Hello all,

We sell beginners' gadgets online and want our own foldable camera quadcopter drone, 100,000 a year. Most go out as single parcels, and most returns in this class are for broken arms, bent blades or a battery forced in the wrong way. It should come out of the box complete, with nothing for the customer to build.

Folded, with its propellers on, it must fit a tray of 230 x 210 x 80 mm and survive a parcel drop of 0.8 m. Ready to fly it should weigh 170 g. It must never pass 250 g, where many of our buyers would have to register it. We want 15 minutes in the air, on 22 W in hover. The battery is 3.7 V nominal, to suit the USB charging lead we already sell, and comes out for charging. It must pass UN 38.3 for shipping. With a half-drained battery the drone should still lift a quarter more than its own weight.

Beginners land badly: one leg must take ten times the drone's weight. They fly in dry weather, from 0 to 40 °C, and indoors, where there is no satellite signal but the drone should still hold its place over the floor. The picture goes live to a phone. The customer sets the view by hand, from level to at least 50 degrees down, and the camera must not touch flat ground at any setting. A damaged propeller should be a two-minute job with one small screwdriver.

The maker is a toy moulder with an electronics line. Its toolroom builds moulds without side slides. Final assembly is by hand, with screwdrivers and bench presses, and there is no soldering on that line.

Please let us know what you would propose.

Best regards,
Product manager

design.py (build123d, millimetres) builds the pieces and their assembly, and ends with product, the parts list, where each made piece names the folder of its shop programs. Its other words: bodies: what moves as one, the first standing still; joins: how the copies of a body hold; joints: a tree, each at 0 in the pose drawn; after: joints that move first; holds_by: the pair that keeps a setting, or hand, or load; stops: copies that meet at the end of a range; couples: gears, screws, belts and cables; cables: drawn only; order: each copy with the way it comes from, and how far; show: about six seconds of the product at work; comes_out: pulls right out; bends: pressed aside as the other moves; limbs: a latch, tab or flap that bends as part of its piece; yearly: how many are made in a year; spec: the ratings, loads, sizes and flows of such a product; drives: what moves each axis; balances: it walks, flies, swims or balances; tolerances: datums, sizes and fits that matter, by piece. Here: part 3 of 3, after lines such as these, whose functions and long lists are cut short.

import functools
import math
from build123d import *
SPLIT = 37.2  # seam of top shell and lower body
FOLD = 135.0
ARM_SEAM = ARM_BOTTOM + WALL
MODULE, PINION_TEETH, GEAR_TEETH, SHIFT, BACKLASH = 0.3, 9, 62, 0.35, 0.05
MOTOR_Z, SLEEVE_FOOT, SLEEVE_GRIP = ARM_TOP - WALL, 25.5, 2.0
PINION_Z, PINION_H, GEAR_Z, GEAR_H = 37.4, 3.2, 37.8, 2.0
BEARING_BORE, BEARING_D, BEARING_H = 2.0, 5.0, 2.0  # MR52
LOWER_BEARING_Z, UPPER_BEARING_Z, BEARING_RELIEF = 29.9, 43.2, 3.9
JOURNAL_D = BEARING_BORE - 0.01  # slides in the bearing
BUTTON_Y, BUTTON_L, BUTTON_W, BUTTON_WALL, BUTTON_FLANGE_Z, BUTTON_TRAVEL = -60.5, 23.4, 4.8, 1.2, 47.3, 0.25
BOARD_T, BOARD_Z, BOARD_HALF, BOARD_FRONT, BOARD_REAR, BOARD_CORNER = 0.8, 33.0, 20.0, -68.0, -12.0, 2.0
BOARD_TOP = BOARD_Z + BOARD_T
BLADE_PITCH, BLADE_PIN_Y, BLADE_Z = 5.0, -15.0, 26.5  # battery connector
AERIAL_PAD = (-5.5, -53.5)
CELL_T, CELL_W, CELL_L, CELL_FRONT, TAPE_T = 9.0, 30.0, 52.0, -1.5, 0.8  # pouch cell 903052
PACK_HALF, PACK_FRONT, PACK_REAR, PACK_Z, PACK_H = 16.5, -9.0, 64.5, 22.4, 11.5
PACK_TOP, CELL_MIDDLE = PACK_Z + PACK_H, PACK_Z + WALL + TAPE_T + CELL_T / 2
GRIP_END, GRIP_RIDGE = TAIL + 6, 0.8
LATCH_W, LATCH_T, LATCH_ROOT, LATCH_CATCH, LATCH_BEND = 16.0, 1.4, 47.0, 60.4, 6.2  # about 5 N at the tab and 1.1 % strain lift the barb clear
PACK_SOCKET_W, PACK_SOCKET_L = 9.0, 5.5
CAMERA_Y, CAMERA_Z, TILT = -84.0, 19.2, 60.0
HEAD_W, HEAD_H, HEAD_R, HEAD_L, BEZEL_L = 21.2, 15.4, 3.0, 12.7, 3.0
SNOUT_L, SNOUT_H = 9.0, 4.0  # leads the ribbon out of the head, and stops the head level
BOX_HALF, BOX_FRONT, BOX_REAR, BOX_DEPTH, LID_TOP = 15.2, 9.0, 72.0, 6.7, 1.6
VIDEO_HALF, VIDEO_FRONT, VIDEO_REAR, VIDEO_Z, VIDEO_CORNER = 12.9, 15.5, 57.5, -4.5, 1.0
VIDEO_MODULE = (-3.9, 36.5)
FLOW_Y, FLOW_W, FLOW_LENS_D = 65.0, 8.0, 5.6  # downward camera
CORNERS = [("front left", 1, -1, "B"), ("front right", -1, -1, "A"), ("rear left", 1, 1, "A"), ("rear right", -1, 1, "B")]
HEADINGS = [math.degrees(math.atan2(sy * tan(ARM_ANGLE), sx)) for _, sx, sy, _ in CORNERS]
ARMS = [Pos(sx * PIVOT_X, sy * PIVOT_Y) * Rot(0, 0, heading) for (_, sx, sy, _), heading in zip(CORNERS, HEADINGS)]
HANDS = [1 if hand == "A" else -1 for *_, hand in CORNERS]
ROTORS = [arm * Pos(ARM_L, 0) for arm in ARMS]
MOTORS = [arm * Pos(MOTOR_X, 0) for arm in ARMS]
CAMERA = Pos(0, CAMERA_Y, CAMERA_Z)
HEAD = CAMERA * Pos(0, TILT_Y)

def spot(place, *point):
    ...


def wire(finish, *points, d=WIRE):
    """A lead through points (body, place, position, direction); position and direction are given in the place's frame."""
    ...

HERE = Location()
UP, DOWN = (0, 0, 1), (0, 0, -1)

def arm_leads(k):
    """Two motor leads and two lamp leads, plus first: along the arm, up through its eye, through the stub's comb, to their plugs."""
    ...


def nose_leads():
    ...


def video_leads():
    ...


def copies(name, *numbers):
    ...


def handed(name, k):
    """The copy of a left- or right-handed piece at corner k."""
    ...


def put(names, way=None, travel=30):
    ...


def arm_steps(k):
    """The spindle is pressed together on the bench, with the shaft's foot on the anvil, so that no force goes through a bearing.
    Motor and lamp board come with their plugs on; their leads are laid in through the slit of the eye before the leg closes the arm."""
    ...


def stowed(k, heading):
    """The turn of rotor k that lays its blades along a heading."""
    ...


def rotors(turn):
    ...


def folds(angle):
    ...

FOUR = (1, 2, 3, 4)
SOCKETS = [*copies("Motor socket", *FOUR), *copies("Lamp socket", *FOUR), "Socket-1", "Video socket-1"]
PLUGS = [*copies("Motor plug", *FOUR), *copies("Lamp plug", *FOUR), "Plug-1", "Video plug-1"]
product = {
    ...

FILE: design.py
    "bodies": {
        "body": ["Lower body-1"],
        **{f"{name} arm": [handed("Arm", k), handed("Leg", k), *(f"{piece}-{k + 1}" for piece in ("Pod cap", "Detent ring", "Arm window", "Lamp board", "Foot", "Motor", "Leg screw")),
                           *copies("Bearing outer ring", k + 1, k + 5), *copies("Pod screw", 2 * k + 1, 2 * k + 2)] for k, (name, *_) in enumerate(CORNERS)},
        **{f"{name} propeller": [handed("Propeller", k), handed("Spinner", k), *(f"{piece}-{k + 1}" for piece in ("Rotor shaft", "Main gear", "Propeller seat", "Propeller screw", "Spinner ring")),
                                 *copies("Bearing inner ring", k + 1, k + 5)] for k, (name, *_) in enumerate(CORNERS)},
        **{f"{name} pinion": [f"Motor shaft-{k + 1}", f"Pinion-{k + 1}"] for k, (name, *_) in enumerate(CORNERS)},
        "camera": ["Camera head-1", "Camera bezel-1", "Nose camera-1", *copies("Friction ring", 1, 2)],
        "button": ["Power button-1", "Switch plunger-1"],
        "battery": ["Battery case-1", "Battery lid-1", "Battery socket-1", "Cell-1", "Cell tape-1"]},
    "joins": [
        *(join for k, n in enumerate(FOUR) for join in (
            [f"Motor-{n}", handed("Arm", k), "press"], [f"Pinion-{n}", f"Motor shaft-{n}", "press"], [f"Main gear-{n}", f"Rotor shaft-{n}", "press"],
            [f"Propeller seat-{n}", f"Rotor shaft-{n}", "press"], [f"Foot-{n}", handed("Leg", k), "glue"],
            [f"Spinner ring-{n}", handed("Propeller", k), "press"], [handed("Spinner", k), f"Spinner ring-{n}", "press"],
            [f"Bearing outer ring-{n}", handed("Arm", k), "press"], [f"Bearing outer ring-{n + 4}", f"Pod cap-{n}", "press"],
            # the inner rings are a sliding fit on the shaft, which floats with its gear between them
            [f"Bearing inner ring-{n}", f"Rotor shaft-{n}", "press"], [f"Bearing inner ring-{n + 4}", f"Rotor shaft-{n}", "press"])),
        *([lamp, "Nose band-1", "glue"] for lamp in copies("Nose lamp", 1, 2)),
        *([part, "Flight board-1", "solder"] for part in (*SOCKETS, "Power switch-1", "Battery plug-1")), ["Power button-1", "Switch plunger-1", "press"],
        # the plugs are held by their contacts and their own locks
        *([plug, socket, "press"] for plug, socket in zip(PLUGS, SOCKETS)),
        ["Camera bezel-1", "Camera head-1", "glue"], ["Nose camera-1", "Camera bezel-1", "glue"], ["Video board-1", "Camera box-1", "glue"], ["Flow camera-1", "Camera box-1", "glue"],
        ["Battery lid-1", "Battery case-1", "weld"], ["Cell tape-1", "Battery case-1", "glue"], ["Cell-1", "Cell tape-1", "glue"]],
    "joints": [
        *({"name": f"{name} fold", "type": "hinge", "on": "body", "moves": f"{name} arm", "at": spot(ARMS[k], 0, 0, ARM_SEAM), "axis": [0, 0, -HANDS[k]], "range": [0, FOLD],
           "holds_by": [f"Detent ring-{k + 1}", "Lower body-1"], "after": {f"{name} rotor": stowed(k, HEADINGS[k]), f"{CORNERS[(k + 2) % 4][0]} rotor": stowed((k + 2) % 4, 0)}} for k, (name, *_) in enumerate(CORNERS)),
        *({"name": f"{name} rotor", "type": "hinge", "on": f"{name} arm", "moves": f"{name} propeller", "at": spot(ROTORS[k], 0, 0, GEAR_Z), "axis": [0, 0, HANDS[k]]} for k, (name, *_) in enumerate(CORNERS)),
        *({"name": f"{name} motor", "type": "hinge", "on": f"{name} arm", "moves": f"{name} pinion", "at": spot(MOTORS[k], 0, 0, MOTOR_Z), "axis": [0, 0, HANDS[k]]} for k, (name, *_) in enumerate(CORNERS)),
        {"name": "camera tilt", "type": "hinge", "on": "body", "moves": "camera", "at": spot(HEAD, 0, 0, 0), "axis": [1, 0, 0], "range": [0, TILT], "holds_by": ["Friction ring-1", "Camera box-1"]},
        # the switch's own spring returns the button; the shell stops the finger, and the guide keeps the button in
        {"name": "power", "type": "slide", "on": "body", "moves": "button", "at": [0, BUTTON_Y, BUTTON_FLANGE_Z], "axis": [0, 0, -1], "range": [0, BUTTON_TRAVEL], "holds_by": ["Switch plunger-1", "Power switch-1"]},
        {"name": "battery", "type": "slide", "on": "body", "moves": "battery", "at": [0, PACK_REAR, BLADE_Z], "axis": [0, 1, 0], "range": [0, 75], "comes_out": True,
         "after": {"latch": LATCH_BEND}, "holds_by": ["Battery case-1", "Lower body-1"]}],
    "limbs": [{"name": "latch", "of": "Battery case-1", "box": [[-LATCH_W / 2 - 0.3, LATCH_ROOT, PACK_Z - 2], [LATCH_W / 2 + 0.3, GRIP_END + 1, PACK_Z + LATCH_T + 0.2]],
               "at": [0, LATCH_ROOT, PACK_Z + LATCH_T / 2], "axis": [1, 0, 0], "range": [0, LATCH_BEND]}],
    "stops": [
        *({"joint": f"{name} fold", "at": angle, "between": [handed("Arm", k), "Lower body-1"]} for k, (name, *_) in enumerate(CORNERS) for angle in (0, FOLD)),
        *({"joint": "camera tilt", "at": angle, "between": ["Camera head-1", "Camera box-1"]} for angle in (0, TILT)),
        {"joint": "power", "at": BUTTON_TRAVEL, "between": ["Switch plunger-1", "Power switch-1"]},
        {"joint": "battery", "at": 0, "between": ["Battery case-1", "Lower body-1"]}],
    "bends": [[ring, "Lower body-1"] for ring in copies("Detent ring", *FOUR)],
    "couples": [{"follows": f"{name} motor", "drive": f"{name} rotor", "ratio": -GEAR_TEETH / PINION_TEETH, "between": [f"Pinion-{k + 1}", f"Main gear-{k + 1}"]} for k, (name, *_) in enumerate(CORNERS)],
    # A motor gives 0.6 mN m an ampere, idles at 0.2 A, and has 0.26 ohm, or 0.345 with its leads, plug, switch and shunt; the gears pass 90 %.
    # Hover: 46 g a rotor at 4,500 rpm and 6.4 mN m, from 1.9 A at 2.6 V; the winding loses 1 W. Full throttle, with 0.04 ohm in the pack: 66 g at 5,400 rpm
    # and 2.7 A from a cell at 3.7 V, and 72 g at 5,600 rpm and 10 mN m at the current limit of 2.9 A. The flats carry the torque, not the propeller's screw.
    "drives": [{"joint": f"{name} rotor", "by": [f"Motor-{k + 1}", f"Motor shaft-{k + 1}"], "rated": 0.0075, "peak": 0.01, "speed": 33600, "brake": False} for k, (name, *_) in enumerate(CORNERS)],
    "balances": True,
    "tolerances": {"Rotor shaft": {"features": [{"at": [JOURNAL_D / 2, 0, z + BEARING_H / 2], "size": "h6", "ra": 0.4} for z in (LOWER_BEARING_Z, UPPER_BEARING_Z)]}},

    # VBAT, 3.7 V, 6.4 A in hover and 12.2 A at most: from the cell through its protection board, two short 22 AWG leads and the blade connector J1 to the flight board.
    #   The pack is charged out of the aircraft, through the same socket, by a USB lead with the charger in its plug.
    #   Motors: low-side MOSFETs Q1 to Q4 with flyback diodes, sockets J2 to J5, two leads through each arm. Each has a shunt of 10 milliohms on an analogue input of the controller,
    #   which holds the current to 2.9 A, at the start too, and cuts all four motors when one draws that at under 40 % duty for 0.2 s: a blocked rotor would else take 10 A.
    #   Arm lamps and nose lamps, 20 mA each: MOSFET Q5; sockets J9 to J12, which take no motor's plug, and socket J6. The button's lamp: Q8.
    #   Video board, 0.4 A: switched by Q6; socket J7, three leads (plus, ground, serial). Its regulators feed the Wi-Fi module and, by their ribbons, both cameras;
    #   the nose camera has the module's parallel port, the downward camera an SPI port of its own, so that flow runs on while it films.
    # 3.0 V, 60 mA, from regulator U5 on the flight board: controller, 2.4 GHz receiver, inertial sensor and barometer.
    # The power switch carries only that regulator's enable, 0.1 mA; pressed again it drops the rail, and pull-downs shut all four motor gates. There are no brakes or encoders.
    "cables": [
        *(lead for k in range(4) for lead in arm_leads(k)), *nose_leads(), *video_leads(),
        *(wire(colour, ("battery", HERE, (side * 11, CELL_FRONT, CELL_MIDDLE), (0, -1, 0)), ("battery", HERE, (side * 6.6, CELL_FRONT - 4.4, CELL_MIDDLE), (-side, 0, 0)),
               ("battery", HERE, (side * PACK_SOCKET_W / 2, CELL_FRONT - 4.4, CELL_MIDDLE), (-side, 0, 0)), d=1.4) for side, colour in ((1, "red silicone"), (-1, "black silicone"))),
        # ribbons of the downward camera and the nose camera, whose fold in the head pays out the 8 that the tilt takes; 5.5 and 12.5 wide, drawn by their thickness
        wire("#b8651b plastic", *(("camera", HEAD, (0, y, z), (0, 1, 0)) for y, z in ((5.2 - HEAD_L, -3), (-4, 4.2), (0, -4.2), (4.5, 0), (SNOUT_L, 0))),
             ("body", CAMERA, (0, BOX_FRONT + 2, -2.5), (0, 1, -0.4)), ("body", CAMERA, (0, VIDEO_FRONT + 0.5, VIDEO_Z + BOARD_T + 0.2), (0, 1, 0)), d=0.3),
        wire("#b8651b plastic", ("body", CAMERA, (0, FLOW_Y - FLOW_W / 2, -2.8), (0, -1, 0)), ("body", CAMERA, (0, VIDEO_REAR - 0.5, VIDEO_Z + BOARD_T + 0.2), (0, -1, 0)), d=0.3),
        # quarter-wave aerials of the receiver and the Wi-Fi module, which end free
        wire("grey pvc", ("body", HERE, (*AERIAL_PAD, BOARD_TOP), UP), ("body", HERE, (-6.5, AERIAL_PAD[1] - 4, SPLIT + 0.5), (-0.1, -1, 0)), ("body", HERE, (-7, -82, SPLIT + 0.5), (0, -1, 0))),
        wire("grey pvc", ("body", CAMERA, (VIDEO_MODULE[0] - 5, VIDEO_MODULE[1] + 5, VIDEO_Z + BOARD_T + 2.9), (0, 1, 0)), ("body", CAMERA, (-9.4, 52, -0.9), (0, 1, 0)), ("body", CAMERA, (-8, 69.5, -2), (0, 1, 0)))],
    "order": [
        *(step for k in range(4) for step in arm_steps(k)),
        {"group": "nose", "steps": [put("Nose band-1"), put(copies("Nose lamp", 1, 2), (0, 1, 0), 12)]},
        {"group": "flight board", "steps": [put("Flight board-1"), put(["Power switch-1", "Switch plunger-1"], UP, 5), put(SOCKETS, UP, 8), put("Battery plug-1", DOWN, 8)]},
        {"group": "bezel", "steps": [put("Camera bezel-1"), put("Nose camera-1", (0, 1, 0), 8)]},
        {"group": "head", "steps": [put("Camera head-1"), put("@bezel", (0, -1, 0), 10), put("Friction ring-1", (1, 0, 0), 5), put("Friction ring-2", (-1, 0, 0), 5)]},
        {"group": "camera", "steps": [put("Camera box-1"), put(["Video board-1", "Flow camera-1"], UP, 10), put("@head", UP, 12), put("Camera lid-1", UP, 12), put(copies("Cheek screw", 1, 2), DOWN, 14)]},
        {"group": "battery", "steps": [put("Battery case-1"), put("Cell tape-1", UP, 14), put(["Cell-1", "Battery socket-1"], UP, 14), put("Battery lid-1", UP, 14)]},
        put("Lower body-1"), put("@nose", UP, 14), put(copies("Band screw", 1, 2), (0, 1, 0), 10),
        # the video lead's plug comes up through the belly into the open body, and is laid aside before the flight board goes in
        put("@camera", DOWN, 20), put(copies("Camera screw", *FOUR), DOWN, 16),
        put("@flight board", UP, 20), put(copies("Board screw", *FOUR), UP, 15), put("Bay roof-1", UP, 15), put(copies("Roof screw", *FOUR), UP, 15),
        put(copies("Detent ring", *FOUR), UP, 18), *(put(f"@{name} arm", UP, 20) for name, *_ in CORNERS), put(PLUGS, UP, 12),
        # with the leads in their combs and the button on its switch, the top shell comes down on the upright body
        put("Power button-1", UP, 6), put("Top shell-1", UP, 25), put(copies("Body screw", *range(1, 9)), DOWN, 22),
        put([handed("Propeller", k) for k in range(4)], UP, 10), put(copies("Propeller screw", *FOUR), UP, 10), put(copies("Spinner ring", *FOUR), UP, 6), put([handed("Spinner", k) for k in range(4)], UP, 10),
        put("@battery", (0, 1, 0), 80)],
    "show": [
        {"move": rotors(lambda k: stowed(k, 45)), "seconds": 0.4},
        {"move": {**folds(FOLD), **rotors(lambda k: stowed(k, 45) + FOLD)}, "seconds": 1.3},
        {"move": {**folds(0), **rotors(lambda k: stowed(k, 45))}, "seconds": 1.3},
        {"move": {"power": BUTTON_TRAVEL}, "seconds": 0.2}, {"light": True, "seconds": 0.2}, {"move": {"power": 0, "camera tilt": TILT}, "seconds": 0.7},
        {"move": rotors(lambda k: 1800), "seconds": 2.4, "steady": True}],
    "spec": {"grams": 170, "volts": 3.7, "watts": 22, "run_hours": 0.25},
}
